We build compact positioning axes with ball screws, belts and reducers. We need an AC servo motor of our own, with a built-in position encoder, for the 200 W size.

1. Rating: 200 W. 0.637 N m continuous at 3000 rpm, 1.91 N m peak, 6000 rpm top speed. Our three-phase 200 V drive gives 1.5 A continuous and 5.3 A peak. No brake.
2. Mounting: 60 mm square flange, 50 h7 pilot 3 mm high, four M5 screws on a 70 mm circle. The screws must be reachable with a hex key from behind.
3. Shaft end: tip 30 mm from the mounting face, 14 h6 over at least the last 23 mm, 5 mm parallel key, M5 thread in the tip.
4. Room: at most 90 mm behind the mounting face, and nothing further than 50 mm from the shaft's axis, cable plugs apart. Mass at most 1.0 kg.
5. Rotor inertia at most 1.4 × 10⁻⁵ kg m², since our axes reverse constantly.
6. Shaft load: 245 N radial, 5 mm from the tip, with 74 N axial either way. Bearing life 20,000 h at 3000 rpm.
7. Position: absolute, 20 bits a turn. Turns must still be counted with the power off, from the 3.6 V battery in our cable.
8. Cables: the power plug takes four flat blades on a 5 mm pitch and two M2 screws 16.6 mm apart. Earth must make first and break last. The encoder plug takes seven 1 mm pins and two M2 screws 13.8 mm apart.
9. Environment: continuous torque in air of 40 °C on a metal mounting plate; IP65 with plugs on, except at the shaft; creepage to IEC 60664-1.
10. Service: the encoder can be reached with ordinary screwdrivers, with the rotor left in place.
11. Volume and cost: 50,000 a year, at most 90 dollars each in material and direct labour.
12. We are a motor builder with bench assembly. Tools must pay back within two years, and we have no hand winders.

# The design

## What the drive allows the winding

Continuous torque at 1.5 A asks for at least 0.637 / 1.5 = 0.42 N m/A. At 6000 rpm (628 rad/s) the line voltage is the torque constant × 628 / √3, so 200 V caps the constant at 0.55. I wind for 0.46 N m/A. That takes 1.4 A at rated torque and makes 167 V at top speed. Peak torque takes 4.2 A, which leaves 1.1 A for saturation. At 80 °C the magnets give about 7% less, so rated torque takes the full 1.5 A.

## Main choices

| Choice | Taken | Alternative | Why it loses |
|---|---|---|---|
| Rotor diameter over magnets | 26 mm | 32 mm, shorter for equal torque | Inertia about 1.6 × 10⁻⁵ kg m², over the limit |
| | | 22 mm, longer | Stack grows 8 mm, and a 26 mm rear bearing can't pass the bore |
| Stator | Twelve separate teeth | One-piece ring | Slot mouths are only 1.4 mm wide, too tight for a winding needle; we have no hand winders |
| Housing | Extruded frame, two cast ends | One deep casting | 3° of inside draft over 33 mm leaves 1.7 mm a side to turn off |
| Front bearing | 6202 | 6002 | About 12,000 h against 20,000 h |
| Encoder | Optical disc | Magnet and sensor on the axis | One magnetic period would have to be split a million times |

## A light rotor in a wound ring

Ten magnet arcs, 22 mm long, sit on a 20.9 mm steel core that is part of the shaft. Inertia is 0.43 for the magnets, 0.32 for the core and 0.43 for the remaining shaft, bearing rings and encoder: 1.2 × 10⁻⁵ kg m². Separate arcs let the shaft grow with heat without stretching the magnets. At 6000 rpm each 3 g arc pulls outward with 0.003 × 628² × 0.0118 = 14 N. A 0.15 mm glass-fibre band holds all ten at 140 / (2π × 3.3) = 7 MPa, of the hundreds it can bear. The magnetic gap is 0.5 mm and the running gap 0.35 mm.

The stator has twelve slots, a 27 mm bore and a stack of 60 × 0.35 = 21 mm. Each tooth is wound in the open with 90 turns of 0.4 mm wire, then the teeth lock together by round dovetails. Four coils in series make a phase of about 3.3 Ω, so at rated torque copper loses 3 × 1.4² × 3.3 = 19 W cold.

Moulded insulators cover the tooth ends. Polyester liners cover the flanks and stand 2 mm past the stack. With their own 0.2 mm thickness they give 2.2 mm of creepage where 2 mm is asked. A ring-shaped circuit board joins all 24 coil ends, so nobody routes wires between coils by hand.

## Getting torque and heat into the flange

The frame is heated to 180 °C and shrunk over the stator with 0.09 mm of interference. At 80 °C aluminium outgrows steel by 55 × 11.5 × 10⁻⁶ × 60 = 0.04 mm, so about half the grip remains. A dowel lying partly in the frame and partly in the core keys the stator. Epoxy fills the winding heads and carries their heat to the core and frame.

The core fills 55 mm of the 60 mm square, which leaves 2.0 mm of frame wall behind the relieved corners. Four M3 × 50 bolts run through the remaining lobes and clamp both brackets to the frame.

## Carrying 245 N on the shaft end

The front bearing reaches forward into the pilot, so its centre is only 29 mm from the load. The bearings are 46.6 mm apart. The front one carries 245 × 75.6 / 46.6 = 397 N and the rear one 152 N. With 74 N of outward pull and 40 N of preload, the 6202's equivalent load is about 445 N. Its life is (7650 / 445)³ million turns, or 28,000 h at 3000 rpm. Bending stress under the front bearing is 245 × 29 / 331 = 21 MPa. A notch factor of 3 at the ring's edge makes that 64 MPa, against a fatigue limit near 250 MPa for C45.

A pressed plate clamps the front outer ring through a picked shim. The rear 6000 slides in its seat, pushed forward by a wave washer, so heat can't jam the shaft. Its 26 mm outside passes the 27 mm stator bore, so the finished rotor goes in from the front.

Under an inward push, only the press fit and retaining compound hold the front inner ring on the shaft. The joint is about 440 mm², worth roughly 4 kN.

## Reading a million steps

A glass disc with 512 lines, each interpolated 2048 times, gives 2²⁰ steps. Two vernier tracks make it absolute. The optical gap is 1 mm, set by shims. A small ring magnet is there for counting turns from the battery; the board's turn sensor and signal chips aren't in the model yet. Seven leads run from the socket pins to a keyed plug on the board.

## Plugs, earth and water

The power socket sits in a notch of the rear bracket. Its earth blade stands 1.4 mm above the others. That blade and its eye are one stamping, screwed to bare metal of the bracket, so there is no earth wire. The encoder socket is moulded in one with the rear cover.

O-rings seal the front joint and the cover. Liquid gasket seals the rear joint, and a closed ring of sealant runs round the power socket.

## How the pieces are made

At 50,000 a year, dies and moulds are worth having. The cost limit rules out housings milled from solid.

| Piece | Material | Process and what it asks |
|---|---|---|
| Frame | 6063-T6 | Extruded, sawn, bored; constant outline |
| Brackets | A380 | Die-cast, seats turned; draft, 0.4 mm stock |
| Front plate | DC01, 0.8 mm | Blanked, pressed, zinc-plated |
| Shaft | C45 | Turned, ground between centres |
| Core sheets | M270-35A | Stamped, interlocked in the die |
| Insulators, encoder carrier | PPS-GF40 | Moulded; one insulator serves both ends |
| Liners, separators, tape over the power socket | PET film, 0.2 mm | Die-cut; liners folded hot |
| Power socket, rear cover | PBT-GF30 V0 | Moulded; cover needs one slide |
| Power and earth contacts | Brass C260 | Stamped, tinned |
| Encoder hub | 6061-T6 | Turned |
| Circuit boards | FR4 | Four layers |
| Cap | TPE | Moulded |

Bearings, magnets, code disc, optics, seals, shims, pins and screws are bought.

## Order of building, and service

1. Wind the teeth, join them on a mandrel, hang in the separators and shrink on the frame.
2. Solder the connection board while its pins lie open. Add the power socket and pot the winding.
3. Fit both brackets, tighten the tie bolts, drive the earth screw and seal the socket.
4. Slide in the rotor, pick the shim and screw on the front plate.
5. Fit carrier, hub and disc. Centre the disc on the turning shaft, align the board and close the cover.

For service, four screws free the cover, which can be laid aside on its leads.

## Check against the request

| Need | Verdict |
|---|---|
| Torque, speed, current | 0.46 N m/A and 167 V by calculation; rated torque takes the full 1.5 A when hot; inductive drop to be worked out before release, and the stack lengthened and given fewer turns if the voltage misses; to be tested |
| Flange, shaft end, plugs | Met: 60 mm square, 50 h7 × 3 mm pilot, 11 mm reliefs for 8.5 mm screw heads; 14 h6 over 25.8 mm; plug screws 16.6 and 13.8 mm apart |
| Room | Met: 80 of 90 mm behind the face, 44.3 of 50 mm from the axis over the cap |
| Mass | Met: 0.9 of 1.0 kg |
| Inertia | Met: 1.2 of 1.4 × 10⁻⁵ kg m² |
| Shaft load, bearing life | Met: 21 MPa in the shaft, 28,000 h of fatigue life; grease life to be tested |
| 20 bits, turn count | Provided, but for the turn sensor and chips, which must be drawn; accuracy to be tested |
| 40 °C air | Estimated 90 °C winding, 80 °C housing; to be tested |
| IP65 | Every joint but the shaft is sealed; to be tested |
| Creepage | 2.2 mm at the stack's ends, but its 0.2 mm height tolerance can use up the margin, so the liners must grow; in the slot mouths the path round the liner is shorter and relies on the resin, to be tested as void-free solid insulation, or the coil must start further out |
| Encoder access | Met: four cross-head screws, rotor in place |
| 90 dollars | Not costed, to be summed before release; extrusion, castings, the shared insulator and the one-piece cover and socket serve it |
| Bench assembly | Met: teeth are machine-wound; the tools' payback is not costed, and must be worked out before release |

Trade-offs I accept, and one point still open, the frame's stress:

- An inward push of 74 N beats the 40 N preload and shifts the shaft by up to 0.1 mm. The optical gap tolerates that.
- The front inner ring has no clip.
- The frame's thin corners carry the highest hoop stress, so its grip after heat cycles needs testing. This stays open: an even wall would see up to 0.09 / 55 × 69,000 = 113 MPa, and 6063-T6 yields near 170 MPa. The corners must be calculated first, and the interference cut if they yield.
- The 24 liners have 72 folds. At an assumed 40 s each that is 48 minutes a motor, so a tool that creases a liner in one stroke is essential to the cost.
- A potted stator can't be rewound.
- Changing the encoder board means unsoldering two LED leads and aligning it again.

design.py (build123d, millimetres) builds the pieces and their assembly, and ends with product, the parts list, where each made piece names the folder of its shop programs. Its other words: bodies: what moves as one, the first standing still; joins: how the copies of a body hold; joints: a tree, each at 0 in the pose drawn; flexible: thin and springy; cables: drawn only; order: each copy with the way it comes from, and how far; show: about six seconds of the product at work; stands: false if it is held, hung or bolted down; mounted: what a wall, door or bench holds; in_place: wound, tied or threaded where it sits; yearly: how many are made in a year; spec: the ratings, loads, sizes and flows of such a product; drives: what moves each axis; tools: tool points with their payload; tolerances: datums, sizes and fits that matter, by piece. Part 1 of 2:

FILE: design.py
"""AC servo motor: 200 W, 200 V, 60 mm flange, absolute optical encoder, no brake.

The motor's own frame: z runs along the shaft from the mounting face to the rear, y is up, and x is to the right
as seen from behind. A name that ends in _Z is a station on that z.
"""

import math

from build123d import *


# Standard faces: 60 mm servo flange, pilot 50 h7, four holes for M5 on PCD 70
SIZE, FLANGE_T, FLANGE_R, FLANGE_EDGE = 60, 6, 4.5, 0.8
PILOT_D, PILOT_H, PILOT_BORE = 49.99, 3, 47.2
MOUNT_PCD, MOUNT_D, MOUNT_SINK = 70, 5.5, 6.2
MOUNT_XY = MOUNT_PCD / 2 * math.cos(math.radians(45))
RELIEF_R, BODY_EDGE = 5.5, 1  # the corners are relieved for the mounting screws' heads and key

# Stations of the outside
FRONT_PARTING_Z, FRAME_Z, REAR_Z, COVER_Z, COVER_STEP_Z, END_Z = 1.5, 9.5, 42.5, 53.5, 57.5, 80

# Common allowances
STOCK, LEAD_IN, CAST_ROUND, MOULD_ROUND, MOULD_PLAY = 0.4, 0.4, 1, 0.5, 0.2
CAST_OUT, CAST_IN, DRAFT = 1.5, 3, 0.6  # draft of castings outside and inside, and of mouldings

# Tie bolts and cover screws: two patterns, each repeating every quarter turn
LOBE = (16.2, 26.6)
BOLT_LENGTH, BOLT_HOLE, BOLT_THREAD = 50, 3.4, 6.9
COVER_SCREW_LENGTH, COVER_THREAD = 25, 6
DOWEL_D, DOWEL_LENGTH, DOWEL_SEAT, DOWEL_HOLE, DOWEL_IN = 3, 8, 2.98, 3.1, 4.5  # clocks the front bracket
# A second dowel lies half open in the frame's bore: it keys the stator from the moment it enters, and clocks the rear bracket
CLOCK_AT, CLOCK_ANGLE, CLOCK_Z, CLOCK_LENGTH, CLOCK_SEAT, CLOCK_SLOT = 28.2, 240, 33, 12, 3.02, 3.06

# Bearings (bore, outside, width, inner ring's outside, corner): seats k5 and H7
# Both are sealed and of motor clearance: thrust that overcomes the preload moves the shaft by 0.1 at most
# The front inner ring is pressed on wet with retaining compound, and holds 4 kN; behind that, the wave washer goes flat and stops the shaft after 0.5
FRONT_BEARING, FRONT_BEARING_Z = (15, 35, 11, 21.4, 0.6), -1.5  # 6202
REAR_BEARING, REAR_BEARING_Z = (10, 26, 8, 15.1, 0.3), 46.6  # 6000
BEARING_SHIM = (34.8, 25, 0.3)  # DIN 988 25 x 35, picked from 0.1 to 0.5 so that the front plate nips the outer ring
SEAT_PRESS, SEAT_PLAY = 0.008, 0.012
WAVE_OD, WAVE_ID, WAVE_T, WAVE_HIGH = 25.6, 20, 0.3, 0.8  # 1.6 high when free, 40 N as fitted
SHOULDER_Z = FRONT_BEARING_Z + FRONT_BEARING[2]
WAVE_Z = REAR_BEARING_Z + REAR_BEARING[2]

# Front plate
PLATE_T, PLATE_D, PLATE_HOLE, PLATE_SEAT_Z = 0.8, 46.4, 20, -0.4
PLATE_CUP_R, PLATE_CUP_RUN, PLATE_STEP_R, PLATE_STEP, PLATE_BEND = 17.6, 0.8, 14.7, 0.4, 0.5
PLATE_CUP_Z = FRONT_BEARING_Z - BEARING_SHIM[2]
PLATE_PCD, PLATE_SCREW_HOLE, PLATE_THREAD = 42, 2.3, 5

# Stator: 12 slots, 10 poles
SLOTS, SHEETS, SHEET_T = 12, 60, 0.35  # the die interlocks the sheets and counts them to a height within 0.2
STATOR_D, STATOR_BORE, SHRINK_FIT = 55, 27, 0.09  # the frame goes on at 180 C with 0.12 of play, and keeps half of its grip when the motor is hot
STACK, STACK_Z = SHEETS * SHEET_T, 16.7
STACK_END_Z = STACK_Z + STACK
YOKE_X, TOOTH_W, TOOTH_ROOT, SHOE_W, SHOE_X, NECK_X = 23.5, 4, 0.3, 5.6, 13.9, 14.6
DOVETAIL_R, DOVETAIL_AT, DOVETAIL_OUT, DOVETAIL_ROOT, DOVETAIL_PLAY = 0.6, 25.9, 0.55, 0.15, 0.02
INTERLOCK_D, INTERLOCK_H, INTERLOCK_XS = 1.2, 0.2, (17, 23)
STACK_HOLE, STACK_HOLE_X, STACK_HOLE_Y = 1.2, 24.6, 3.6  # seats for the insulator's pegs

# Slot liners and phase separators of polyester film
# A liner is unbroken and stands out past both ends of the stack: 2.2 of creepage from wire to iron, where IEC 60664-1 asks 2 at 200 V
FILM_T, FILM_PLAY, LINER_OUT, LINER_TOE, LINER_LIP = 0.2, 0.05, 2, 3.7, 2
SEPARATOR_FROM, SEPARATOR_TO, SEPARATOR_EAR, SEPARATOR_OUT = 15, 24.1, 25.1, 4.5

# Insulator on each end of a tooth
SADDLE_H, SADDLE_ROUND, STACK_PEG_D, STACK_PEG_H = 2.4, 0.4, 1.15, 1.5
INNER_GUIDE_X, INNER_GUIDE_W, INNER_GUIDE_H = 13.7, 6.8, 3.8
OUTER_GUIDE_R, OUTER_GUIDE_W, OUTER_GUIDE_H, WRAP_NOTCH_W, WRAP_Z = 25.6, 10.8, 5.6, 2.2, 3.8  # the next segment's dovetail slides past the guide
COIL_PIN_D, PIN_X, PIN_Y, PIN_FOOT, PIN_LENGTH, PIN_GRIP = 0.8, 24.5, 2, 1.3, 6, 0.01

# Coil: 90 turns of 0.4 wire in six nested layers, at the largest size of grade 2 enamel (IEC 60317)
# Neighbouring coils stay 0.6 apart: the separator, and 0.2 on each side of it for the bow of the wire
# Four coils in series give 360 turns a phase: 3.3 ohm, 0.46 N m/A, 170 V at 6000 rpm
# At rated torque on its mounting plate, in air of 40 C, it loses 32 W: the winding reaches 90 C, housing and encoder 80 C
WIRE_D, LAYER_PITCH, LAYER_TURNS = 0.46, 0.4, (18, 17, 18, 15, 13, 9)
COIL_X, COIL_INNER_W, COIL_INNER_R, WRAP_H = 14.9, 4.46, 0.6, 1
COIL_END_X = COIL_X + LAYER_TURNS[0] * WIRE_D

# Connection board and potting
LINK_Z, LINK_T, LINK_D, LINK_HOLE, LINK_PIN_HOLE = STACK_END_Z + OUTER_GUIDE_H, 1.2, 51.4, 28.6, 1.05
POT_FRONT_Z, POT_REAR_Z, POT_D, POT_BORE, POT_PLAY = 11, 45.6, 52.2, 27.2, 0.4  # cast under vacuum, in a mould that sits in the frame's bore

# Spigots of the brackets in the frame
REGISTER_D = 54.2  # the step from the register to the stator's bore stops the stack
# The stator stretches the frame, so the spigots are larger than its bores as machined: on the wound frame both are transition fits
FRONT_SPIGOT_OVER, REAR_SPIGOT_OVER = 0.04, 0.06
FRONT_SPIGOT_D, FRONT_SPIGOT_BORE, FRONT_SPIGOT_Z = REGISTER_D + FRONT_SPIGOT_OVER, 52.2, 15
SPIGOT_D, SPIGOT_BORE, REAR_SPIGOT_Z = STATOR_D + REAR_SPIGOT_OVER, 52.5, 40.5
CORD, GLAND_GAP, GLAND_DEPTH, GLAND_LEAD = 1, 0.75, 1.6, 0.3  # O-rings are squeezed by a quarter
FRAME_SEAL_BORE = 54

# Front bracket inside
FRONT_HUB_D, FRONT_HUB_Z, SHOULDER_BORE, FRONT_WEB_Z, RIB_W, RIB_Z = 40.4, 10.7, 30, 3, 5.5, 8

# Rear bracket
REAR_HUB_D, REAR_HUB_Z, REAR_LEDGE_Z, REAR_LEDGE_BORE, REAR_WEB_Z = 31.2, 46.3, 51.5, 47.4, 55
BOSS_D, SEAT_Z, SEAT_PILOT_D, SEAT_PILOT_H, SHAFT_HOLE = 53, 57.5, 16, 1, 11
EARTH_AT, EARTH_ANGLE, EARTH_BOSS_D, EARTH_SPOT_D, EARTH_HOLE = 20.3, 40, 7, 8, 3.6  # the spot face is masked from the paint
EARTH_SINK_D, EARTH_SINK_Z, LOCK_WASHER = 6.8, 53.6, (6.2, 3.6, 0.8)

# Power socket, under the tape: U, V, W and earth
PLUG_SCREW_X, PLUG_SCREW_Z = 8.3, 40.7
NOTCH_W = 23
SOCKET_LOW, SOCKET_FLOOR, SOCKET_LIP, SOCKET_TOP, SOCKET_WALL, SOCKET_PLAY = 19.4, 21.8, 26.2, 29.7, 1, 0.4
SOCKET_Z, SOCKET_KEY = 45.5, 1.4  # its lip sits on the frame's end, and the legs slide in the board until soldered, whatever the stack's height
SOCKET_REBATE = 1.5  # depth of a rebate along the lip, which takes the sealant past the frame's end
CONTACT_T, CONTACT_W, CONTACT_LEG, CONTACT_PITCH, CONTACT_TOP = 0.8, 2, 1.2, 5, 27.8
CONTACT_Y, CONTACT_Z, CONTACT_END_Z, CONTACT_HOLE = SOCKET_LOW - CONTACT_LEG / 2, 48.3, LINK_Z + 0.1, 1.7
CONTACT_SLOT, BARB_BITE, BARB_DEPTH, BARB_PITCH, BARBS = 2.1, 0.045, 0.25, 1, 2  # the blade passes the slot, its barbs bite
*PHASE_XS, EARTH_X = [(k - 1.5) * CONTACT_PITCH for k in range(4)]
EARTH_TOP, EARTH_ARM, EARTH_EYE_D, EARTH_COLLAR_H = 29.2, 2.6, 7.2, 1  # the earth blade is longer: it makes first and breaks last
EARTH_SEAT_Z = CONTACT_Z + CONTACT_T / 2
TAPE_W, TAPE_LONG, TAPE_T, TAPE_Z = 37.5, 9.3, 0.2, 42.6

# Shaft: end 14 h6 with a DIN 6885 key and an M5 hole
SHAFT_D, TIP_Z, SEAT_START_Z, SEAT_RAMP, TIP_THREAD = 13.995, -30, -3.3, 0.9, 10
# Centre holes as DIN 332 D: a 60 degree cone and a counterbore ahead of the thread. By thread: the cone's mouth, the counterbore, its depth
CENTRES = {5: (6.6, 5.3, 2), 3: (4.6, 3.2, 1.8)}
KEY_W, KEY_LONG, KEY_DEPTH, KEY_Z, KEY_ANGLE = 5, 14, 3, -21.5, 192
ABUTMENT_D, COLLAR_D, COLLAR_T, NECK_D = 18, 23, 1.5, 13
# One arc a pole, so that the shaft's growth with heat puts no hoop stress in the magnets; a glass-fibre band shuts them in
POLES, MAGNET_D, MAGNET_BORE, MAGNET_LONG, MAGNET_ARC, GLUE_PLAY, BAND_T = 10, 26, 21, 22, 35.5, 0.1, 0.15
STUB_D, STUB_Z, STUB_END_Z, STUB_THREAD = 7.985, 55.5, 63, 7
KEYWAY_W = KEY_W - 0.025  # P9
UNDERCUT_W, UNDERCUT = 1.1, 0.2  # reliefs at shoulders
MAGNET_Z = STACK_Z + (STACK - MAGNET_LONG) / 2

# Encoder
HUB_Z, HUB_D, HUB_BORE, HUB_FLANGE_D, HUB_FLANGE_T, HUB_HOLE = 59, 12, 8, 18, 1.2, 3.4
DISC_Z, DISC_D, DISC_HOLE, DISC_T, TRACK_R = 65, 32, 14.5, 1, 13
COUNT_D, COUNT_HOLE, COUNT_T = 12, 6, 2
DETECTOR, OPTICAL_GAP = (7, 6, 2), 1  # the light is collimated, and the gap is twice what the shaft can be pushed in
GAP_SHIM = (6, 3.1, 0.5)  # DIN 988 3 x 6, made up from 0.2 to 1 so that the disc stands at the optical gap
HUB_FLOOR_Z, DISC_PLAY = STUB_END_Z + GAP_SHIM[2], 0.3  # the disc is centred by its track on the turning shaft before the glue sets
BOARD_Z, BOARD_D, BOARD_T = DISC_Z + DISC_T + OPTICAL_GAP + DETECTOR[2], 45, 1.2
CARRIER_D, CARRIER_WALL, CARRIER_FLOOR, CARRIER_SCREW_R, CARRIER_HOLE = 45, 1.7, 2, 17.5, 2.9
PILLAR_R, PILLAR_D, PILLAR_HOLE, PILLAR_DEPTH, PEG_D, PEG_H = 19.6, 4.8, 1.8, 7, 1.5, 1.4
PILLAR_ANGLES, PEG_ANGLES, BOARD_HOLE, BOARD_PEG_HOLE = (90, 210, 330), (30, 150), 2.8, 2.1  # the board shifts 0.3 each way to align the detector
LED_D, LED_CAN, LED_LENS, LED_RIM_D, LED_RIM, LED_Z, LED_BOSS_D, LED_BOSS_H = 4.7, 3.8, 1.2, 5.4, 0.3, 59, 7.4, 5
LEAD_D, LEAD_PITCH, LEAD_R, LEAD_DROP, LEAD_HOLE = 0.45, 2.54, 19.2, 0.7, 0.8
HEADER, HEADER_Y, PLUG, PLUG_OUT, WAY_PITCH, WAYS = (12, 4.05, 4.25), -12, (10, 5, 3), 2, 1.25, 7  # JST GH, side entry
CATCH_W, CATCH_LONG, CATCH_H, CATCH_Y = 3, 1.2, 0.35, -1

# Encoder cover; its O-ring is fitted with silicone grease, so that it goes on and off with 50 N
COVER_STEP, COVER_EDGE, COVER_ROUND, COVER_WALL, COVER_PLAY = 0.5, 1.6, 1, 2.4, 0.16
BOLT_NOTCH_R, SCREW_NOTCH_R, SCREW_SEAT_Z = 3, 4.4, 73.3
LOBE_CORE_D, COVER_HOLE = 3.6, 2.8

# Encoder socket, moulded in one with the cover, and its cap
PLINTH_X, PLINTH_Z, PLINTH_Y, PLINTH = -8, 67.3, 29.3, (20, 15.6, 3.2)
SHROUD, SHROUD_WALL, WELL_Y = (9.4, 12.2, 7.4), 1.2, 28.5
EAR_X, EAR_D, EAR_H, INSERT_D, INSERT_LONG = 6.9, 5, 2.6, 3, 4  # two M2 screws draw the plug's gasket onto the shroud
PLINTH_POCKET, PLINTH_POCKET_Z = 3, 4.6  # cored out beside the ears, under the cap
PIN_D, PIN_ROWS, WAY_PIN_LENGTH, WAY_PIN_Y = 1, 2.5, 12, 22.8
# Cap, from its rim up: height, width, depth, corner radius
CAP_ROWS = [(0, 20.6, 15.8, 3.4), (0.8, 21.4, 16.1, 3.7), (2, 21.8, 16.2, 3.8), (3.2, 21.2, 16, 3.8), (4.4, 19.4, 15.7, 3.5),
            (5.6, 18.3, 15.4, 3.6), (6.7, 18.1, 15.2, 3.7), (7.7, 17.6, 14.7, 3.8), (8.6, 16.3, 13.4, 3.7), (9.2, 13.8, 10.9, 3.4)]
CAP_ROOM = [(0, 18.6, 13.2, 2), (2.9, 18.4, 13, 2), (4.8, 14.7, 11.7, 1.5), (7.4, 14.6, 11.6, 1.5)]  # grips the shroud and its ears
NUB_D, NUB_H = 6.8, 1.6


def tan(degrees):
    return math.tan(math.radians(degrees))


def polar(radius, degrees):
    return radius * math.cos(math.radians(degrees)), radius * math.sin(math.radians(degrees))


def quarters(x, y):
    return [(x, y), (-y, x), (-x, -y), (y, -x)]


MOUNTS = quarters(MOUNT_XY, MOUNT_XY)
BOLTS = quarters(-LOBE[0], LOBE[1])
COVER_SCREWS = quarters(*LOBE)
DOWEL = COVER_SCREWS[2]
PLATE_ANGLES, CARRIER_ANGLES = (90, 210, 330), (0, 180)
PLATE_SCREWS = [polar(PLATE_PCD / 2, a) for a in PLATE_ANGLES]
CARRIER_SCREWS = [polar(CARRIER_SCREW_R, a) for a in CARRIER_ANGLES]
PILLARS = [polar(PILLAR_R, a) for a in PILLAR_ANGLES]
PEGS = [polar(PILLAR_R, a) for a in PEG_ANGLES]
EARTH, CLOCK = polar(EARTH_AT, EARTH_ANGLE), polar(CLOCK_AT, CLOCK_ANGLE)
STACK_HOLES = [(STACK_HOLE_X, side * STACK_HOLE_Y) for side in (-1, 1)]
INTERLOCKS = [(x, 0) for x in INTERLOCK_XS]
POLE_ANGLES = [k * 360 / POLES for k in range(POLES)]
TOOTH_ANGLES = [k * 360 / SLOTS for k in range(SLOTS)]
COIL_PINS = [polar(math.hypot(PIN_X, PIN_Y), a + side * math.degrees(math.atan2(PIN_Y, PIN_X))) for a in TOOTH_ANGLES for side in (-1, 1)]
LED_LEADS = [(side * LEAD_PITCH / 2, -LEAD_R) for side in (-1, 1)]
WAY_PINS = [(PIN_ROWS / 2 * (-1) ** k, (k - WAYS // 2) * WAY_PITCH) for k in range(WAYS)]
EARS = [(-EAR_X, 0), (EAR_X, 0)]
TAP_DRILL = {2: 1.6, 2.5: 2.05, 3: 2.5, 5: 4.2}
PITCH = {2: 0.4, 2.5: 0.45, 3: 0.5, 5: 0.8}
UP = (Align.CENTER, Align.CENTER, Align.MIN)


# Shared sketches and features

def section(points):
    """Half section of a round piece through corners (r, z), or (r, z, radius) where they are rounded."""
    with BuildSketch(Plane.XZ) as sketch:
        Polygon(*[p[:2] for p in points], align=None)
        for r, z, radius in (p for p in points if len(p) > 2):
            fillet(sketch.vertices().sort_by_distance((r, z))[0], radius)
    return sketch.sketch


def body_outline(z, inset=0.0, edge=BODY_EDGE):
    """The square of the body with its four relieved corners."""
    reach = SIZE / 4
    with BuildSketch(Plane.XY.offset(z)) as sketch:
        Rectangle(SIZE - 2 * inset, SIZE - 2 * inset)
        with Locations(*quarters(MOUNT_XY + reach, MOUNT_XY + reach)):
            side = 2 * (reach + RELIEF_R + inset)
            RectangleRounded(side, side, RELIEF_R + inset, mode=Mode.SUBTRACT)
        fillet([v for v in sketch.vertices() if max(abs(v.X), abs(v.Y)) > SIZE / 2 - inset - 0.01], edge)
    return sketch.sketch


def drill_depth(size, thread):
    return thread + 2 * PITCH[size]


def tapped_hole(size, thread, centre=False):
    """A blind thread from z = 0 toward +z, with the tap drill's run-on and point; in a shaft, behind a centre hole."""
    core, deep, mouth = TAP_DRILL[size] / 2, drill_depth(size, thread), [(size / 2, 0)]
    if centre:
        cone, bore, depth = CENTRES[size]
        mouth = [(cone / 2, 0), (bore / 2, (cone - bore) / 2 / tan(30)), (bore / 2, depth), (size / 2, depth + (bore - size) / 2 / tan(59))]
    with BuildPart() as hole:
        revolve(section([(0, 0), *mouth, (size / 2, thread), (core, thread), (core, deep), (0, deep + core / tan(59))]), Axis.Z)
    return hole.part


def drilled_hole(diameter, depth):
    """A blind hole from z = 0 toward +z, with the drill's point."""
    with BuildPart() as hole:
        revolve(section([(0, 0), (diameter / 2, 0), (diameter / 2, depth), (0, depth + diameter / 2 / tan(59))]), Axis.Z)
    return hole.part


def tube(outside, bore, length, corner=0.0):
    with BuildPart() as ring:
        with BuildSketch():
            Circle(outside / 2)
            Circle(bore / 2, mode=Mode.SUBTRACT)
        extrude(amount=length)
        if corner:
            chamfer(ring.edges().filter_by(GeomType.CIRCLE), corner)
    return ring.part


# Housing

def stock_boss(diameter, start, end):
    """A cast boss that is turned to this diameter afterwards."""
    tip_r = diameter / 2 + STOCK
    with BuildPart() as boss:
        revolve(section([(0, start), (tip_r + abs(end - start) * tan(CAST_IN), start), (tip_r, end), (0, end)]), Axis.Z)
    return boss.part


def front_casting():
    hub_r, rim_r = FRONT_HUB_D / 2, FRONT_SPIGOT_BORE / 2
    recess_r, bore_r, shoulder_r = (d / 2 - STOCK for d in (PILOT_BORE, FRONT_BEARING[1], SHOULDER_BORE))
    face_z, nose_z, tail_z, floor_z, ledge_z = -STOCK, -PILOT_H - STOCK, FRONT_SPIGOT_Z + STOCK, PLATE_SEAT_Z - STOCK, SHOULDER_Z - STOCK
    with BuildPart() as pocket:
        revolve(section([(hub_r + (FRONT_HUB_Z - FRONT_WEB_Z) * tan(CAST_IN), FRONT_WEB_Z, CAST_ROUND), (rim_r - (tail_z - FRONT_WEB_Z) * tan(CAST_IN), FRONT_WEB_Z, CAST_ROUND),
                         (rim_r, tail_z), (0, tail_z), (0, FRONT_HUB_Z), (hub_r, FRONT_HUB_Z)]), Axis.Z)
        with BuildSketch(Plane.XY.offset(FRONT_WEB_Z)):  # a rib behind each plate screw
            with PolarLocations((hub_r + rim_r) / 2, len(PLATE_ANGLES), PLATE_ANGLES[0]):
                Rectangle(2 * RIB_W, RIB_W)
        extrude(amount=RIB_Z - FRONT_WEB_Z, taper=CAST_IN, mode=Mode.SUBTRACT)
    with BuildPart() as casting:
        with BuildSketch(Plane.XY.offset(FRONT_PARTING_Z)) as flange:
            RectangleRounded(SIZE, SIZE, FLANGE_R)
        extrude(amount=FLANGE_T - FRONT_PARTING_Z, taper=CAST_OUT)
        fillet(casting.edges().group_by(Axis.Z)[-1], FLANGE_EDGE)
        extrude(flange.sketch, amount=face_z - FRONT_PARTING_Z, taper=CAST_OUT)
        extrude(body_outline(FRONT_PARTING_Z), amount=FRAME_Z + STOCK - FRONT_PARTING_Z, taper=CAST_OUT)
        add([stock_boss(PILOT_D, face_z, nose_z), stock_boss(FRONT_SPIGOT_D, FRAME_Z + STOCK, tail_z)])
        add(pocket.part, mode=Mode.SUBTRACT)
        revolve(section([(0, nose_z), (recess_r, nose_z), (recess_r - (floor_z - nose_z) * tan(CAST_IN), floor_z, CAST_ROUND), (bore_r, floor_z),
                         (bore_r - (ledge_z - floor_z) * tan(CAST_IN), ledge_z, CAST_ROUND), (shoulder_r, ledge_z),
                         (shoulder_r - (FRONT_HUB_Z - ledge_z) * tan(CAST_IN), FRONT_HUB_Z), (0, FRONT_HUB_Z)]), Axis.Z, mode=Mode.SUBTRACT)
        with BuildSketch(Plane.XY.offset(face_z)):
            with Locations(*MOUNTS):
                Circle((MOUNT_D - STOCK) / 2)
        extrude(amount=FLANGE_T - face_z, taper=CAST_IN, mode=Mode.SUBTRACT)
    return casting.part


# Turned contours (r, z), each in the order in which the tool runs
SWING_R = SIZE * 0.72
FRONT_SEAT_R, REAR_SEAT_R = (FRONT_BEARING[1] + SEAT_PLAY) / 2, (REAR_BEARING[1] + SEAT_PLAY) / 2
FRONT_SPIGOT = [(FRONT_SPIGOT_BORE / 2 - 1, FRONT_SPIGOT_Z), (FRONT_SPIGOT_D / 2 - GLAND_LEAD, FRONT_SPIGOT_Z), (FRONT_SPIGOT_D / 2, FRONT_SPIGOT_Z - 2 * GLAND_LEAD),
                (FRONT_SPIGOT_D / 2, FRAME_Z), (SWING_R, FRAME_Z)]
FRONT_PILOT = [(PILOT_BORE / 2 - 1, -PILOT_H), (PILOT_D / 2 - LEAD_IN, -PILOT_H), (PILOT_D / 2, LEAD_IN - PILOT_H), (PILOT_D / 2, 0), (SWING_R, 0)]
FRONT_BORE = [(PILOT_BORE / 2, -PILOT_H), (PILOT_BORE / 2, PLATE_SEAT_Z), (FRONT_SEAT_R + LEAD_IN, PLATE_SEAT_Z), (FRONT_SEAT_R, PLATE_SEAT_Z + LEAD_IN),
              (FRONT_SEAT_R, SHOULDER_Z), (SHOULDER_BORE / 2, SHOULDER_Z), (SHOULDER_BORE / 2, FRONT_HUB_Z + 0.5)]
REAR_SPIGOT = [(SPIGOT_BORE / 2 - 1, REAR_SPIGOT_Z), (SPIGOT_D / 2 - LEAD_IN, REAR_SPIGOT_Z), (SPIGOT_D / 2, REAR_SPIGOT_Z + LEAD_IN), (SPIGOT_D / 2, REAR_Z), (SWING_R, REAR_Z)]
POT_ROOM_R = POT_D / 2 + POT_PLAY
POT_ROOM = [(POT_ROOM_R + 0.2, REAR_SPIGOT_Z), (POT_ROOM_R, REAR_SPIGOT_Z + 0.2), (POT_ROOM_R, POT_REAR_Z + 0.5), (POT_ROOM_R - 1, POT_REAR_Z + 1.5)]
REAR_BORE = [(REAR_SEAT_R + LEAD_IN, REAR_HUB_Z), (REAR_SEAT_R, REAR_HUB_Z + LEAD_IN), (REAR_SEAT_R, WAVE_Z + WAVE_HIGH),
             (SHAFT_HOLE / 2, WAVE_Z + WAVE_HIGH), (SHAFT_HOLE / 2, SEAT_Z + SEAT_PILOT_H + 1)]
REAR_SEAT = [(SHAFT_HOLE / 2 - 1, SEAT_Z + SEAT_PILOT_H), (SEAT_PILOT_D / 2 - 0.3, SEAT_Z + SEAT_PILOT_H), (SEAT_PILOT_D / 2, SEAT_Z + SEAT_PILOT_H - 0.3),
             (SEAT_PILOT_D / 2, SEAT_Z), (BOSS_D / 2 - LEAD_IN, SEAT_Z), (BOSS_D / 2, SEAT_Z - 2 * LEAD_IN), (BOSS_D / 2, COVER_Z), (SWING_R, COVER_Z)]
GLAND_R = REGISTER_D / 2 + GLAND_GAP
FRAME_GLAND = [(GLAND_R + GLAND_LEAD, FRAME_Z), (GLAND_R, FRAME_Z + LEAD_IN), (GLAND_R, FRAME_Z + GLAND_DEPTH), (REGISTER_D / 2 + 0.2, FRAME_Z + GLAND_DEPTH),
               (REGISTER_D / 2, FRAME_Z + GLAND_DEPTH + 0.3)]
FRAME_BORE = [(STATOR_D / 2 + LEAD_IN, REAR_Z), (STATOR_D / 2, REAR_Z - LEAD_IN), (STATOR_D / 2, STACK_Z), (REGISTER_D / 2, STACK_Z), (REGISTER_D / 2, FRAME_Z)]


def outside_cut(contour, way):
    """What a turning tool takes off beyond a contour; way is the direction in z that the faces look."""
    clear_z = contour[0][1] + 2 * way
    return section([*contour, (contour[-1][0], clear_z), (contour[0][0], clear_z)])


def inside_cut(contour):
    return section([(0, contour[0][1]), *contour, (0, contour[-1][1])])


def make_front_bracket():
    with BuildPart() as bracket:
        add(front_casting())
        for cut in (outside_cut(FRONT_SPIGOT, 1), outside_cut(FRONT_PILOT, -1), inside_cut(FRONT_BORE)):
            revolve(cut, Axis.Z, mode=Mode.SUBTRACT)
        with Locations(*[Location((x, y, 0), (180, 0, 0)) for x, y in MOUNTS]):
            CounterSinkHole(MOUNT_D / 2, MOUNT_SINK / 2, FLANGE_T, 90)
        with Locations(*[(x, y, PLATE_SEAT_Z) for x, y in PLATE_SCREWS]):
            add(tapped_hole(2, PLATE_THREAD), mode=Mode.SUBTRACT)
        with Locations(*[Location((x, y, FRAME_Z), (180, 0, 0)) for x, y in BOLTS]):
            add(tapped_hole(3, BOLT_THREAD), mode=Mode.SUBTRACT)
        with Locations(Location((*DOWEL, FRAME_Z), (180, 0, 0))):
            add(drilled_hole(DOWEL_SEAT, DOWEL_IN + 1), mode=Mode.SUBTRACT)
    return bracket.part


def make_frame():
    with BuildPart() as frame:
        extrude(body_outline(FRAME_Z), amount=REAR_Z - FRAME_Z)
        for contour in (FRAME_BORE, FRAME_GLAND):
            revolve(inside_cut(contour), Axis.Z, mode=Mode.SUBTRACT)
        with Locations((0, 0, STACK_Z)):  # a relief lets the stack's sharp edge down onto the step
            Cylinder(STATOR_D / 2 + UNDERCUT, UNDERCUT_W, align=UP, mode=Mode.SUBTRACT)
        with Locations(*[(x, y, REAR_Z) for x, y in BOLTS]):
            Hole(BOLT_HOLE / 2)
        with Locations(*[Location((side * PLUG_SCREW_X, SIZE / 2, PLUG_SCREW_Z), (-90, 0, 0)) for side in (-1, 1)]):
            Hole(2 / 2, FLANGE_T)  # M2, for the power plug's screws
        with Locations((*DOWEL, FRAME_Z)):
            add(drilled_hole(DOWEL_HOLE, DOWEL_IN), mode=Mode.SUBTRACT)
        with Locations(Location((*CLOCK, REAR_Z), (180, 0, 0))):
            add(drilled_hole(CLOCK_SEAT, REAR_Z - CLOCK_Z), mode=Mode.SUBTRACT)
    return frame.part


def notch_half(z):
    """Half the width of the power socket's notch at a station."""
    return NOTCH_W / 2 - (z - REAR_Z) * tan(CAST_IN)


def notch_outline(front):
    with BuildSketch(Plane.XZ.offset(-SOCKET_LOW)) as sketch:
        Polygon(*[(side * notch_half(z), z) for side, z in ((-1, front), (1, front), (1, REAR_LEDGE_Z), (-1, REAR_LEDGE_Z))], align=None)
    return sketch.sketch


def rear_casting():
    face_z, nose_z, back_z, seat_z = REAR_Z - STOCK, REAR_SPIGOT_Z - STOCK, COVER_Z + STOCK, SEAT_Z + STOCK
    tail_z, floor_z, hub_r = seat_z + SEAT_PILOT_H, WAVE_Z + WAVE_HIGH - STOCK, REAR_HUB_D / 2
    bore_r, hole_r = REAR_BEARING[1] / 2 - STOCK, SHAFT_HOLE / 2 - STOCK
    with BuildPart() as pocket:
        revolve(section([(0, nose_z), (SPIGOT_BORE / 2, nose_z), (SPIGOT_BORE / 2 - (REAR_LEDGE_Z - nose_z) * tan(CAST_IN), REAR_LEDGE_Z, CAST_ROUND),
                         (REAR_LEDGE_BORE / 2, REAR_LEDGE_Z), (REAR_LEDGE_BORE / 2 - (REAR_WEB_Z - REAR_LEDGE_Z) * tan(CAST_IN), REAR_WEB_Z, CAST_ROUND),
                         (hub_r + (REAR_WEB_Z - REAR_HUB_Z) * tan(CAST_IN), REAR_WEB_Z, CAST_ROUND), (hub_r, REAR_HUB_Z), (0, REAR_HUB_Z)]), Axis.Z)
        with BuildSketch(Plane.XY.offset(REAR_WEB_Z)):  # ribs for the carrier's screws and the earth screw
            for angle, width in (*((a, RIB_W + 0.5) for a in CARRIER_ANGLES), (EARTH_ANGLE, EARTH_SPOT_D + 1)):
                with Locations(Location((*polar(EARTH_AT, angle), 0), angle)):
                    Rectangle(2 * RIB_W, width)
        extrude(amount=REAR_LEDGE_Z - REAR_WEB_Z, taper=CAST_IN, mode=Mode.SUBTRACT)
        with BuildSketch(Plane.XY.offset(REAR_LEDGE_Z)):  # the boss under the earth contact's eye, tied to the hub
            with Locations(Location((*polar(EARTH_AT - EARTH_BOSS_D / 2, EARTH_ANGLE), 0), EARTH_ANGLE)):
                SlotCenterToCenter(EARTH_BOSS_D, EARTH_BOSS_D)
        extrude(amount=EARTH_SEAT_Z - STOCK - REAR_LEDGE_Z, taper=CAST_IN, mode=Mode.SUBTRACT)
        extrude(notch_outline(nose_z), amount=SIZE / 4, dir=(0, 1, 0))
    with BuildPart() as casting:
        extrude(body_outline(face_z), amount=back_z - face_z, taper=CAST_OUT)
        add([stock_boss(SPIGOT_D, face_z, nose_z), stock_boss(BOSS_D, back_z, seat_z), stock_boss(SEAT_PILOT_D, seat_z, tail_z)])
        add(pocket.part, mode=Mode.SUBTRACT)
        revolve(section([(0, REAR_HUB_Z), (bore_r, REAR_HUB_Z), (bore_r - (floor_z - REAR_HUB_Z) * tan(CAST_IN), floor_z, CAST_ROUND), (hole_r, floor_z),
                         (hole_r - (tail_z - floor_z) * tan(CAST_IN), tail_z), (0, tail_z)]), Axis.Z, mode=Mode.SUBTRACT)
        with BuildSketch(Plane.XY.offset(seat_z)):  # the earth screw's counterbore is cored
            with Locations(EARTH):
                Circle(EARTH_SINK_D / 2 - STOCK)
        extrude(amount=EARTH_SINK_Z + STOCK - seat_z, taper=CAST_IN, mode=Mode.SUBTRACT)
    return casting.part


def make_rear_bracket():
    with BuildPart() as bracket:
        add(rear_casting())
        for cut in (outside_cut(REAR_SPIGOT, -1), outside_cut(REAR_SEAT, 1), inside_cut(REAR_BORE), section([(EARTH_AT, REAR_SPIGOT_Z), *POT_ROOM, (EARTH_AT, POT_ROOM[-1][1])])):
            revolve(cut, Axis.Z, mode=Mode.SUBTRACT)
        with Locations(*[(x, y, COVER_Z) for x, y in BOLTS]):
            Hole(BOLT_HOLE / 2)
        with Locations(*[Location((x, y, COVER_Z), (180, 0, 0)) for x, y in COVER_SCREWS]):
            add(tapped_hole(2.5, COVER_THREAD), mode=Mode.SUBTRACT)
        with Locations(*[(x, y, SEAT_Z) for x, y in CARRIER_SCREWS]):
            Hole(2.5 / 2, SEAT_Z - REAR_LEDGE_Z)
        with Locations((*EARTH, SEAT_Z)):
            CounterBoreHole(EARTH_HOLE / 2, EARTH_SINK_D / 2, SEAT_Z - EARTH_SINK_Z, SEAT_Z - EARTH_SEAT_Z)
        with BuildSketch(Plane.XY.offset(EARTH_SEAT_Z)):  # spot face for the earth contact
            with Locations(EARTH):
                Circle(EARTH_SPOT_D / 2)
        extrude(amount=-2 * STOCK, mode=Mode.SUBTRACT)
        with BuildSketch(Plane.XY.offset(REAR_SPIGOT_Z)):  # slot for the clocking dowel, open to the inside
            with Locations(Location((*polar(CLOCK_AT - DOWEL_D / 2, CLOCK_ANGLE), 0), CLOCK_ANGLE)):
                SlotCenterToCenter(DOWEL_D, CLOCK_SLOT)
        extrude(amount=CLOCK_Z + CLOCK_LENGTH + 0.5 - REAR_SPIGOT_Z, mode=Mode.SUBTRACT)
    return bracket.part


def plate_face(front):
    """One face of the front plate from the axis outward, as a line in the XZ plane: the back, or the front."""
    cup, step = math.atan2(PLATE_SEAT_Z - PLATE_CUP_Z, PLATE_CUP_RUN), math.radians(35)
    t = PLATE_T if front else 0
    corners = [(PLATE_STEP_R - PLATE_STEP / math.tan(step), PLATE_CUP_Z - PLATE_STEP, step, True), (PLATE_STEP_R, PLATE_CUP_Z, step, False),
               (PLATE_CUP_R, PLATE_CUP_Z, cup, True), (PLATE_CUP_R + PLATE_CUP_RUN, PLATE_SEAT_Z, cup, False)]
    points = [(r + t * math.tan(slope / 2), z - t) for r, z, slope, _ in corners]
    with BuildLine(Plane.XZ) as line:
        FilletPolyline((0, points[0][1]), *points, (PLATE_D, PLATE_SEAT_Z - t),
                       radius=[PLATE_BEND + PLATE_T * (bulges == front) for *_, bulges in corners])
    return line.line


def plate_die(front):
    """All that lies before the plate's front face, or behind its back."""
    face = plate_face(front)
    ends, far = face.vertices().sort_by(Axis.X), -PLATE_D / 2 if front else PLATE_D / 2
    with BuildPart() as die:
        with BuildLine() as edge:
            add(face)
            Polyline(tuple(ends[-1]), (PLATE_D, 0, far), (0, 0, far), tuple(ends[0]))
        revolve(Face(edge.wire()), Axis.Z)
    return die.part


def make_front_plate():
    """Its cup clamps the front bearing's outer ring through the shim, and its raised middle clears the inner ring."""
    with BuildPart() as plate:
        with BuildSketch():
            Circle(PLATE_D / 2)
            Circle(PLATE_HOLE / 2, mode=Mode.SUBTRACT)
            with Locations(*PLATE_SCREWS):
                Circle(PLATE_SCREW_HOLE / 2, mode=Mode.SUBTRACT)
        extrude(amount=-2 * PILOT_H)
        add([plate_die(True), plate_die(False)], mode=Mode.SUBTRACT)
    return plate.part


# Stator: a tooth points along -x, and its yoke lies at +x

def lamination_outline():
    half, outer = 180 / SLOTS, (STATOR_D + SHRINK_FIT) / 2
    side = [(STATOR_BORE / 2 - 1, SHOE_W / 2), (SHOE_X, SHOE_W / 2), (NECK_X, TOOTH_W / 2), (YOKE_X, TOOTH_W / 2), (YOKE_X, YOKE_X * tan(half)), polar(SIZE / 2, half)]
    with BuildSketch() as sketch:
        Polygon(*[(x, -y) for x, y in side], *side[::-1], align=None)
        Circle(outer, mode=Mode.INTERSECT)
        Circle(STATOR_BORE / 2, mode=Mode.SUBTRACT)
        fillet([v for v in sketch.vertices() if abs(v.X - YOKE_X) < 0.01 and abs(v.Y) < TOOTH_W], TOOTH_ROOT)
        for angle, radius, mode in ((half, DOVETAIL_R, Mode.ADD), (-half, DOVETAIL_R + DOVETAIL_PLAY, Mode.SUBTRACT)):  # a round dovetail locks into the next segment
            with Locations(Rot(0, 0, angle) * Pos(DOVETAIL_AT, DOVETAIL_OUT)):
                Circle(radius, mode=mode)
            fillet(sketch.vertices().sort_by_distance(polar(DOVETAIL_AT, angle))[:2], DOVETAIL_ROOT)
        with Locations((CLOCK_AT, 0)):  # keyway for the clocking dowel
            Circle(DOWEL_HOLE / 2, mode=Mode.SUBTRACT)
    return sketch.sketch


def make_lamination():
    with BuildPart() as lamination:
        extrude(lamination_outline(), amount=SHEET_T)
        with Locations(*STACK_HOLES):
            Hole(STACK_HOLE / 2)
        with Locations(*INTERLOCKS):  # half-sheared: each peg is pressed into the pit of the next sheet
            Cylinder(INTERLOCK_D / 2, SHEET_T + INTERLOCK_H, align=UP)
            Cylinder(INTERLOCK_D / 2, INTERLOCK_H, align=UP, mode=Mode.SUBTRACT)
    return lamination.part


def outer_guide():
    with BuildSketch() as sketch:
        with Locations((YOKE_X, 0)):
            Rectangle(SIZE / 4, OUTER_GUIDE_W, align=(Align.MIN, Align.CENTER))
        Circle(OUTER_GUIDE_R, mode=Mode.INTERSECT)
    return sketch.sketch


def inner_guide():
    with BuildSketch() as sketch:
        with Locations((INNER_GUIDE_X, 0)):
            Rectangle(NECK_X - INNER_GUIDE_X, INNER_GUIDE_W, align=(Align.MIN, Align.CENTER))
    return sketch.sketch


def make_insulator():
    """A closed saddle between two guides, flush with the tooth so that the liners lap onto it; z = 0 is the end of the stack."""
    with BuildPart() as insulator:
        with BuildSketch(Plane.YZ.offset(NECK_X - 0.1)) as saddle:
            Rectangle(TOOTH_W, SADDLE_H, align=(Align.CENTER, Align.MIN))
            fillet(saddle.vertices().group_by(Axis.Y)[-1], SADDLE_ROUND)
        extrude(amount=YOKE_X - NECK_X + 0.2)
        extrude(inner_guide(), amount=INNER_GUIDE_H, taper=DRAFT)
        extrude(outer_guide(), amount=OUTER_GUIDE_H, taper=DRAFT)  # the connection board rests on it
        with Locations(*[(PIN_X, y, WRAP_Z) for y in (-PIN_Y, PIN_Y)]):  # the wire's ends are wrapped round the pins in two notches
            Box(SIZE / 10, WRAP_NOTCH_W, OUTER_GUIDE_H, align=UP, mode=Mode.SUBTRACT)
            Hole((COIL_PIN_D - PIN_GRIP) / 2, WRAP_Z - PIN_FOOT)
        with Locations(*INTERLOCKS):
            Cylinder(INTERLOCK_D / 2 + MOULD_PLAY, 2 * INTERLOCK_H, align=UP, mode=Mode.SUBTRACT)
        with BuildSketch():
            with Locations(*STACK_HOLES):
                Circle(STACK_PEG_D / 2)
        extrude(amount=-STACK_PEG_H, taper=CAST_IN)
    return insulator.part


def liner_corners():
    """The liner's back: toe behind the shoe, flank of the tooth, yoke, and a lip along the separator."""
    half = 180 / SLOTS
    heel = (YOKE_X, YOKE_X * tan(half) - (FILM_T / 2 + FILM_PLAY) / math.cos(math.radians(half)))
    return [(NECK_X, LINER_TOE), (NECK_X, TOOTH_W / 2), (YOKE_X, TOOTH_W / 2), heel, tuple(a - b for a, b in zip(heel, polar(LINER_LIP, half)))]


def make_slot_liner():
    """z = 0 is the middle of the stack."""
    with BuildPart() as liner:
        with BuildSketch():
            with BuildLine():
                FilletPolyline(*liner_corners(), radius=2 * FILM_T)
                offset(amount=FILM_T, side=Side.LEFT)
            make_face()
        extrude(amount=STACK / 2 + LINER_OUT, both=True)
    return liner.part


def separator_outline():
    """x runs outward in the slot, y from the rear end of the stack, on which its ear rests."""
    with BuildSketch() as sketch:
        Polygon((SEPARATOR_FROM, -STACK - SEPARATOR_OUT), (SEPARATOR_TO, -STACK - SEPARATOR_OUT), (SEPARATOR_TO, 0), (SEPARATOR_EAR, 0),
                (SEPARATOR_EAR, SEPARATOR_OUT), (SEPARATOR_FROM, SEPARATOR_OUT), align=None)
        chamfer(sketch.vertices().group_by(Axis.Y)[0], 1)
    return sketch.sketch


def make_phase_separator():
    with BuildPart() as separator:
        extrude(separator_outline(), amount=FILM_T)
    return separator.part


def coil_body():
    """The outside of the winding; z = 0 is the middle of the stack. Every second layer lies half a turn in from the yoke."""
    with BuildPart() as coil:
        for layer, turns in list(enumerate(LAYER_TURNS))[2:]:
            build, long = WIRE_D + layer * LAYER_PITCH, (turns + layer % 2 / 2) * WIRE_D
            with BuildSketch(Plane.YZ.offset(COIL_END_X)):
                RectangleRounded(COIL_INNER_W + 2 * build, STACK + 2 * (SADDLE_H + build), COIL_INNER_R + build)
            extrude(amount=-long)
    return coil.part


def make_coil():
    wrap_z, last_x = STACK / 2 + WRAP_Z, COIL_END_X - WIRE_D
    with BuildPart() as coil:
        add(coil_body())
        with BuildSketch(Plane.YZ):
            RectangleRounded(COIL_INNER_W, STACK + 2 * SADDLE_H, COIL_INNER_R)
        extrude(amount=YOKE_X, mode=Mode.SUBTRACT)
        with BuildSketch(Plane.YZ.offset(last_x)):  # start and finish run to the pins and are wrapped round them
            with Locations(*[(y, wrap_z + 0.6 * WIRE_D) for y in (-PIN_Y, PIN_Y)]):
                Circle(WIRE_D / 2)
        extrude(amount=PIN_X - COIL_PIN_D / 2 - WIRE_D / 4 - last_x)
        with Locations(*[(PIN_X, y, wrap_z) for y in (-PIN_Y, PIN_Y)]):
            add(tube(COIL_PIN_D + 2 * WIRE_D, COIL_PIN_D, WRAP_H))
    return coil.part


def make_pin(length, diameter):
    with BuildPart() as pin:
        Cylinder(diameter / 2, length, align=UP)
        chamfer(pin.edges().filter_by(GeomType.CIRCLE), 0.2)
    return pin.part


def make_connection_board():
    with BuildPart() as board:
        with BuildSketch():
            Circle(LINK_D / 2)
            Circle(LINK_HOLE / 2, mode=Mode.SUBTRACT)
            with Locations(*COIL_PINS):
                Circle(LINK_PIN_HOLE / 2, mode=Mode.SUBTRACT)
            with Locations(*[(x, CONTACT_Y) for x in PHASE_XS]):
                Circle(CONTACT_HOLE / 2, mode=Mode.SUBTRACT)
        extrude(amount=LINK_T)
    return board.part


def make_potting():
    """Resin round both winding heads and the board, joined through the slot openings; it also fills every crevice in the slots"""
    bore_r, pot_r, front_r, dam_z, half = POT_BORE / 2, POT_D / 2, OUTER_GUIDE_R - 0.4, REAR_SPIGOT_Z - POT_PLAY, 180 / SLOTS
    with BuildPart() as tooth:
        with Locations((0, 0, STACK_Z + STACK / 2)):
            add(coil_body())
        with BuildSketch(Plane.XY.offset(STACK_Z - INNER_GUIDE_H)):
            with Locations((COIL_X, 0)):
                Rectangle(SIZE / 20, INNER_GUIDE_W, align=(Align.MAX, Align.CENTER))
        extrude(amount=STACK + 2 * INNER_GUIDE_H)
        with BuildSketch(Plane.XY.offset(POT_FRONT_Z)):
            with Locations((COIL_END_X, 0)):
                Rectangle(SIZE / 4, OUTER_GUIDE_W, align=(Align.MIN, Align.CENTER))
            Circle(LINK_D / 2, mode=Mode.INTERSECT)
        extrude(amount=LINK_Z - POT_FRONT_Z)
        with BuildSketch(Plane.XY.offset(STACK_Z - SEPARATOR_OUT)):
            with Locations(Rot(0, 0, half) * Pos(SEPARATOR_FROM, 0)):
                Rectangle(SEPARATOR_EAR - SEPARATOR_FROM, FILM_T, align=(Align.MIN, Align.CENTER))
        extrude(amount=STACK + 2 * SEPARATOR_OUT)
    with BuildPart() as potting:
        revolve(section([(bore_r, POT_FRONT_Z), (front_r, POT_FRONT_Z), (front_r, STACK_Z), (bore_r, STACK_Z)]), Axis.Z)
        revolve(section([(bore_r, STACK_END_Z), (STATOR_D / 2, STACK_END_Z), (STATOR_D / 2, dam_z), (pot_r, dam_z),
                         (pot_r, POT_REAR_Z - LEAD_IN), (pot_r - LEAD_IN, POT_REAR_Z), (bore_r, POT_REAR_Z)]), Axis.Z)
        with BuildSketch(Plane.XY.offset(dam_z)):  # a tongue closes the plug's screw holes from inside
            Rectangle(NOTCH_W - 2 * POT_PLAY, SIZE, align=(Align.CENTER, Align.MIN))
            Circle(STATOR_D / 2, mode=Mode.INTERSECT)
            Circle(pot_r, mode=Mode.SUBTRACT)
        extrude(amount=REAR_Z - dam_z)
        with BuildSketch(Plane.XY.offset(STACK_Z - LINER_OUT)):  # the slots, as far as the liners reach
            RegularPolygon(YOKE_X, SLOTS, major_radius=False, rotation=half)
            RegularPolygon(NECK_X, SLOTS, major_radius=False, rotation=half, mode=Mode.SUBTRACT)
        extrude(amount=STACK + 2 * LINER_OUT, mode=Mode.SUBTRACT)
        with PolarLocations(0, SLOTS):
            add(tooth.part, mode=Mode.SUBTRACT)
        with BuildSketch(Plane.XY.offset(STACK_Z)):
            with PolarLocations((bore_r + NECK_X) / 2 + 0.1, SLOTS, half):
                Rectangle(0.9, 1.2)
        extrude(amount=STACK)
        with Locations((0, 0, LINK_Z)):
            add(tube(LINK_D, LINK_HOLE, LINK_T), mode=Mode.SUBTRACT)
        with Locations(*[(x, y, LINK_Z) for x, y in COIL_PINS]):
            Cylinder(COIL_PIN_D / 2, PIN_FOOT + PIN_LENGTH - OUTER_GUIDE_H, align=UP, mode=Mode.SUBTRACT)
        with Locations(*[(x, CONTACT_Y, CONTACT_END_Z) for x in PHASE_XS]):
            Box(CONTACT_T, CONTACT_LEG, FLANGE_T, align=UP, mode=Mode.SUBTRACT)
        with Locations((0, SOCKET_LOW, SOCKET_Z)):
            Box(NOTCH_W, SIZE / 4, FLANGE_T, align=(Align.CENTER, Align.MIN, Align.MIN), mode=Mode.SUBTRACT)
        with Locations((*CLOCK, CLOCK_Z)):
            Cylinder(DOWEL_D / 2, CLOCK_LENGTH, align=UP, mode=Mode.SUBTRACT)
    return potting.part


SOCKET_AT = Pos(0, SOCKET_LOW, CONTACT_Z) * Rot(-90, 0, 0)


def socket_plan(front, level, inset=0.0):
    """The power socket seen from above, from a station back to the end of the notch."""
    rear = REAR_LEDGE_Z - SOCKET_PLAY - inset
    with BuildSketch(Plane.XY.offset(level - SOCKET_LOW)) as sketch:
        Polygon(*[(side * (notch_half(z) - SOCKET_PLAY - inset), CONTACT_Z - z) for side, z in ((-1, rear), (1, rear), (1, front + inset), (-1, front + inset))], align=None)
        fillet(sketch.vertices(), MOULD_ROUND)
    return sketch.sketch


def socket_rim():
    """The socket's top, which stands clear of the notch and of the frame all round."""
    with BuildPart() as rim:
        extrude(socket_plan(REAR_Z + SOCKET_PLAY, SOCKET_LIP), amount=SOCKET_TOP - SOCKET_LIP, taper=DRAFT)
    return rim.part


def make_power_socket():
    """It stands on z = 0 with the contacts in a row along x; its lip reaches over the board to the frame."""
    with BuildPart() as socket:
        add(socket_rim())
        extrude(socket_plan(REAR_Z, SOCKET_LIP), amount=SOCKET_TOP - SOCKET_REBATE - SOCKET_LIP, taper=DRAFT)
        extrude(socket_plan(SOCKET_Z, SOCKET_LIP), amount=SOCKET_LOW - SOCKET_LIP, taper=DRAFT)
        extrude(socket_plan(SOCKET_Z, SOCKET_TOP, SOCKET_WALL), amount=SOCKET_FLOOR - SOCKET_TOP, taper=DRAFT, mode=Mode.SUBTRACT)
        with BuildSketch(Plane.XY.offset(SOCKET_FLOOR - SOCKET_LOW)):  # a key beside the earth contact
            with Locations((CONTACT_PITCH, CONTACT_Z - REAR_LEDGE_Z + SOCKET_PLAY + SOCKET_WALL + SOCKET_KEY / 4)):
                Rectangle(SOCKET_WALL, SOCKET_KEY)
        extrude(amount=CONTACT_TOP - SOCKET_FLOOR, taper=DRAFT)
        with BuildSketch():
            with Locations(*[(x, 0) for x in PHASE_XS]):
                Rectangle(CONTACT_T, CONTACT_SLOT)
            with Locations((EARTH_X, 0)):
                Rectangle(CONTACT_SLOT, CONTACT_T)
        extrude(amount=SOCKET_FLOOR - SOCKET_LOW, mode=Mode.SUBTRACT)
    return socket.part


def make_socket_seal():
    """Sealant, run as one closed ring into the gap between the socket, its notch and the frame's end."""
    outer = [(notch_half(z), z) for z in (REAR_Z, REAR_LEDGE_Z)]
    inner = [(notch_half(z) - SOCKET_PLAY, z) for z in (REAR_Z, REAR_LEDGE_Z - SOCKET_PLAY)]
    with BuildPart() as seal:
        for side, top, mode in ((outer, SOCKET_TOP, Mode.ADD), (inner, SOCKET_TOP - SOCKET_REBATE, Mode.SUBTRACT)):
            with BuildSketch(Plane.XZ.offset(-SOCKET_LIP)):
                Polygon(*side, *[(-x, z) for x, z in side[::-1]], align=None)
            extrude(amount=top - SOCKET_LIP, dir=(0, 1, 0), mode=mode)
        with Locations(SOCKET_AT):
            add(socket_rim(), mode=Mode.SUBTRACT)
    return seal.part

def blade(top):
    """Corners of a barbed blade that stands on y = 0, the socket's underside."""
    crest, root = CONTACT_SLOT / 2 + BARB_BITE, CONTACT_SLOT / 2 + BARB_BITE - BARB_DEPTH
    barbs = [(x, k * BARB_PITCH + y) for k in range(BARBS) for x, y in ((root, 0.4), (crest, 0.55), (crest, 0.8))]
    edge = [(CONTACT_W / 2, 0), *barbs, (CONTACT_W / 2, SOCKET_FLOOR - SOCKET_LOW), (CONTACT_W / 2, top - SOCKET_LOW)]
    return [*edge, *[(-x, y) for x, y in edge[::-1]]]


def contact_outline():
    """Blade along y, and leg along -x to the board. The barbs take the plug's push, the leg its pull."""
    leg, low = CONTACT_END_Z - CONTACT_Z, -CONTACT_LEG
    with BuildSketch() as sketch:
        Polygon((leg, low), (CONTACT_W / 2, low), *blade(CONTACT_TOP), (leg, 0), align=None)
        fillet(sketch.vertices().group_by(Axis.Y)[-1], 0.4 * CONTACT_W)
        fillet(sketch.vertices().group_by(Axis.X)[0] + sketch.vertices().group_by(Axis.Y)[0].sort_by(Axis.X)[-1:], CONTACT_T / 2)
    return sketch.sketch


def make_power_contact():
    with BuildPart() as contact:
        extrude(contact_outline(), amount=CONTACT_T)
    return contact.part


EARTH_EYE = (EARTH[0] - EARTH_X, EARTH[1] - SOCKET_LOW)


def earth_outline():
    """Blade along y, and an arm along x and down to the eye."""
    inner, outer, eye_y = EARTH_EYE[0] - EARTH_ARM, EARTH_EYE[0], EARTH_EYE[1]
    with BuildSketch() as sketch:
        Polygon((-CONTACT_W / 2, -EARTH_ARM), (inner, -EARTH_ARM), (inner, eye_y), (outer, eye_y), (outer, 0), *blade(EARTH_TOP), align=None)
        with Locations(EARTH_EYE):
            Circle(EARTH_EYE_D / 2)
        fillet(sketch.vertices().group_by(Axis.Y)[-1], 0.4 * CONTACT_W)
        for corner, radius in (((outer, 0), 2), ((-CONTACT_W / 2, -EARTH_ARM), 1), ((inner, -EARTH_ARM), CONTACT_T / 2)):
            fillet(sketch.vertices().sort_by_distance(corner)[0], radius)
    return sketch.sketch


def make_earth_contact():
    """Blade and eye are one piece, with no wire or solder between plug and housing; the earth screw runs in its drawn M3 collar."""
    with BuildPart() as contact:
        extrude(earth_outline(), amount=CONTACT_T)
        with Locations((*EARTH_EYE, -EARTH_COLLAR_H)):
            Cylinder((3 + CONTACT_T) / 2, EARTH_COLLAR_H, align=UP)
        with Locations(EARTH_EYE):
            Hole(3 / 2)
    return contact.part


def make_tape():
    with BuildPart() as tape:
        with BuildSketch():
            RectangleRounded(TAPE_W, TAPE_LONG, 0.5)
        extrude(amount=TAPE_T)
    return tape.part


# Rotor

FRONT_JOURNAL_R, REAR_JOURNAL_R = (FRONT_BEARING[0] + SEAT_PRESS) / 2, (REAR_BEARING[0] + SEAT_PRESS) / 2
YOKE_R, COLLAR_Z = (MAGNET_BORE - GLUE_PLAY) / 2, MAGNET_Z - COLLAR_T


def shaft_front(stock=0.0):
    """Contour from the tip to the collar; stock is what the ground seats carry before grinding."""
    end, seat = SHAFT_D / 2 + stock, FRONT_JOURNAL_R + stock
    return [(end - 0.5, TIP_Z), (end, TIP_Z + 0.5), (end, SEAT_START_Z - SEAT_RAMP), (seat, SEAT_START_Z), (seat, SHOULDER_Z), (ABUTMENT_D / 2 - 0.3, SHOULDER_Z),
            (ABUTMENT_D / 2, SHOULDER_Z + 0.3), (ABUTMENT_D / 2, COLLAR_Z), (COLLAR_D / 2 - 0.3, COLLAR_Z), (COLLAR_D / 2, COLLAR_Z + 0.3)]


def shaft_rear(stock=0.0):
    """Contour from the encoder's end to the collar."""
    stub, seat, yoke_end = STUB_D / 2 + stock, REAR_JOURNAL_R + stock, MAGNET_Z + MAGNET_LONG
    return [(stub - LEAD_IN, STUB_END_Z), (stub, STUB_END_Z - LEAD_IN), (stub, STUB_Z), (seat - LEAD_IN, STUB_Z), (seat, STUB_Z - LEAD_IN), (seat, REAR_BEARING_Z),
            (NECK_D / 2 - 0.3, REAR_BEARING_Z), (NECK_D / 2, REAR_BEARING_Z - 0.3), (NECK_D / 2, yoke_end), (YOKE_R - LEAD_IN, yoke_end), (YOKE_R, yoke_end - LEAD_IN),
            (YOKE_R, MAGNET_Z), (COLLAR_D / 2, MAGNET_Z)]


UNDERCUTS = [(FRONT_JOURNAL_R, SHOULDER_Z - UNDERCUT_W), (REAR_JOURNAL_R, REAR_BEARING_Z), (STUB_D / 2, STUB_Z)]


def make_shaft():
    with BuildPart() as shaft:
        revolve(section([(0, TIP_Z), *shaft_front(), *shaft_rear()[::-1], (0, STUB_END_Z)]), Axis.Z)
        for radius, z in UNDERCUTS:
            with Locations((0, 0, z)):
                add(tube(2 * radius + 1, 2 * (radius - UNDERCUT), UNDERCUT_W), mode=Mode.SUBTRACT)
        with Locations((0, 0, TIP_Z)):
            add(tapped_hole(5, TIP_THREAD, centre=True), mode=Mode.SUBTRACT)
        with Locations(Location((0, 0, STUB_END_Z), (180, 0, 0))):
            add(tapped_hole(3, STUB_THREAD, centre=True), mode=Mode.SUBTRACT)
        with BuildSketch(Plane.YZ.offset(SHAFT_D / 2 - KEY_DEPTH)):
            with Locations((0, KEY_Z)):
                SlotOverall(KEY_LONG, KEYWAY_W, rotation=90)
        extrude(amount=KEY_W, mode=Mode.SUBTRACT)
    return shaft.part


def make_magnet():
    with BuildPart() as magnet:
        with BuildSketch(Plane.XZ.rotated((0, 0, -MAGNET_ARC / 2))):
            with Locations((MAGNET_BORE / 2, 0)):
                RectangleRounded((MAGNET_D - MAGNET_BORE) / 2, MAGNET_LONG, 0.3, align=(Align.MIN, Align.MIN))
        revolve(axis=Axis.Z, revolution_arc=MAGNET_ARC)
    return magnet.part


def make_key():
    with BuildPart() as key:
        with BuildSketch():
            SlotOverall(KEY_LONG, KEY_W)
        extrude(amount=KEY_W)
        chamfer(key.faces().sort_by(Axis.Z)[0].edges() + key.faces().sort_by(Axis.Z)[-1].edges(), 0.3)
    return key.part


def make_inner_ring(bore, outside, width, land, corner):
    with BuildPart() as ring:
        add(tube(land, bore, width))
        chamfer(ring.edges().filter_by(GeomType.CIRCLE).group_by(SortBy.RADIUS)[0], corner)
    return ring.part


def make_outer_ring(bore, outside, width, land, corner):
    with BuildPart() as ring:
        add(tube(outside, land + 0.5, width))
        chamfer(ring.edges().filter_by(GeomType.CIRCLE).group_by(SortBy.RADIUS)[-1], corner)
        with Locations((0, 0, 0), (0, 0, width - 0.2)):
            Cylinder((outside - land + bore) / 2, 0.2, align=UP, mode=Mode.SUBTRACT)
    return ring.part


def make_wave_washer():
    wave = (WAVE_HIGH - WAVE_T) / 2
    rims = [Edge.make_spline([(*polar(d / 2, a), wave + wave * math.cos(math.radians(3 * a))) for a in range(0, 360, 10)], periodic=True) for d in (WAVE_ID, WAVE_OD)]
    with BuildPart() as washer:
        extrude(Face.make_surface_from_curves(*rims), amount=WAVE_T, dir=(0, 0, 1))
    return washer.part


# Encoder

HUB_RIM_R, HUB_CUP_R = (DISC_HOLE - DISC_PLAY) / 2, COUNT_D / 2 + 0.1
HUB_OUTSIDE = [(HUB_D / 2 - 0.3, HUB_Z), (HUB_D / 2, HUB_Z + 0.3), (HUB_D / 2, DISC_Z - HUB_FLANGE_T), (HUB_FLANGE_D / 2, DISC_Z - HUB_FLANGE_T)]
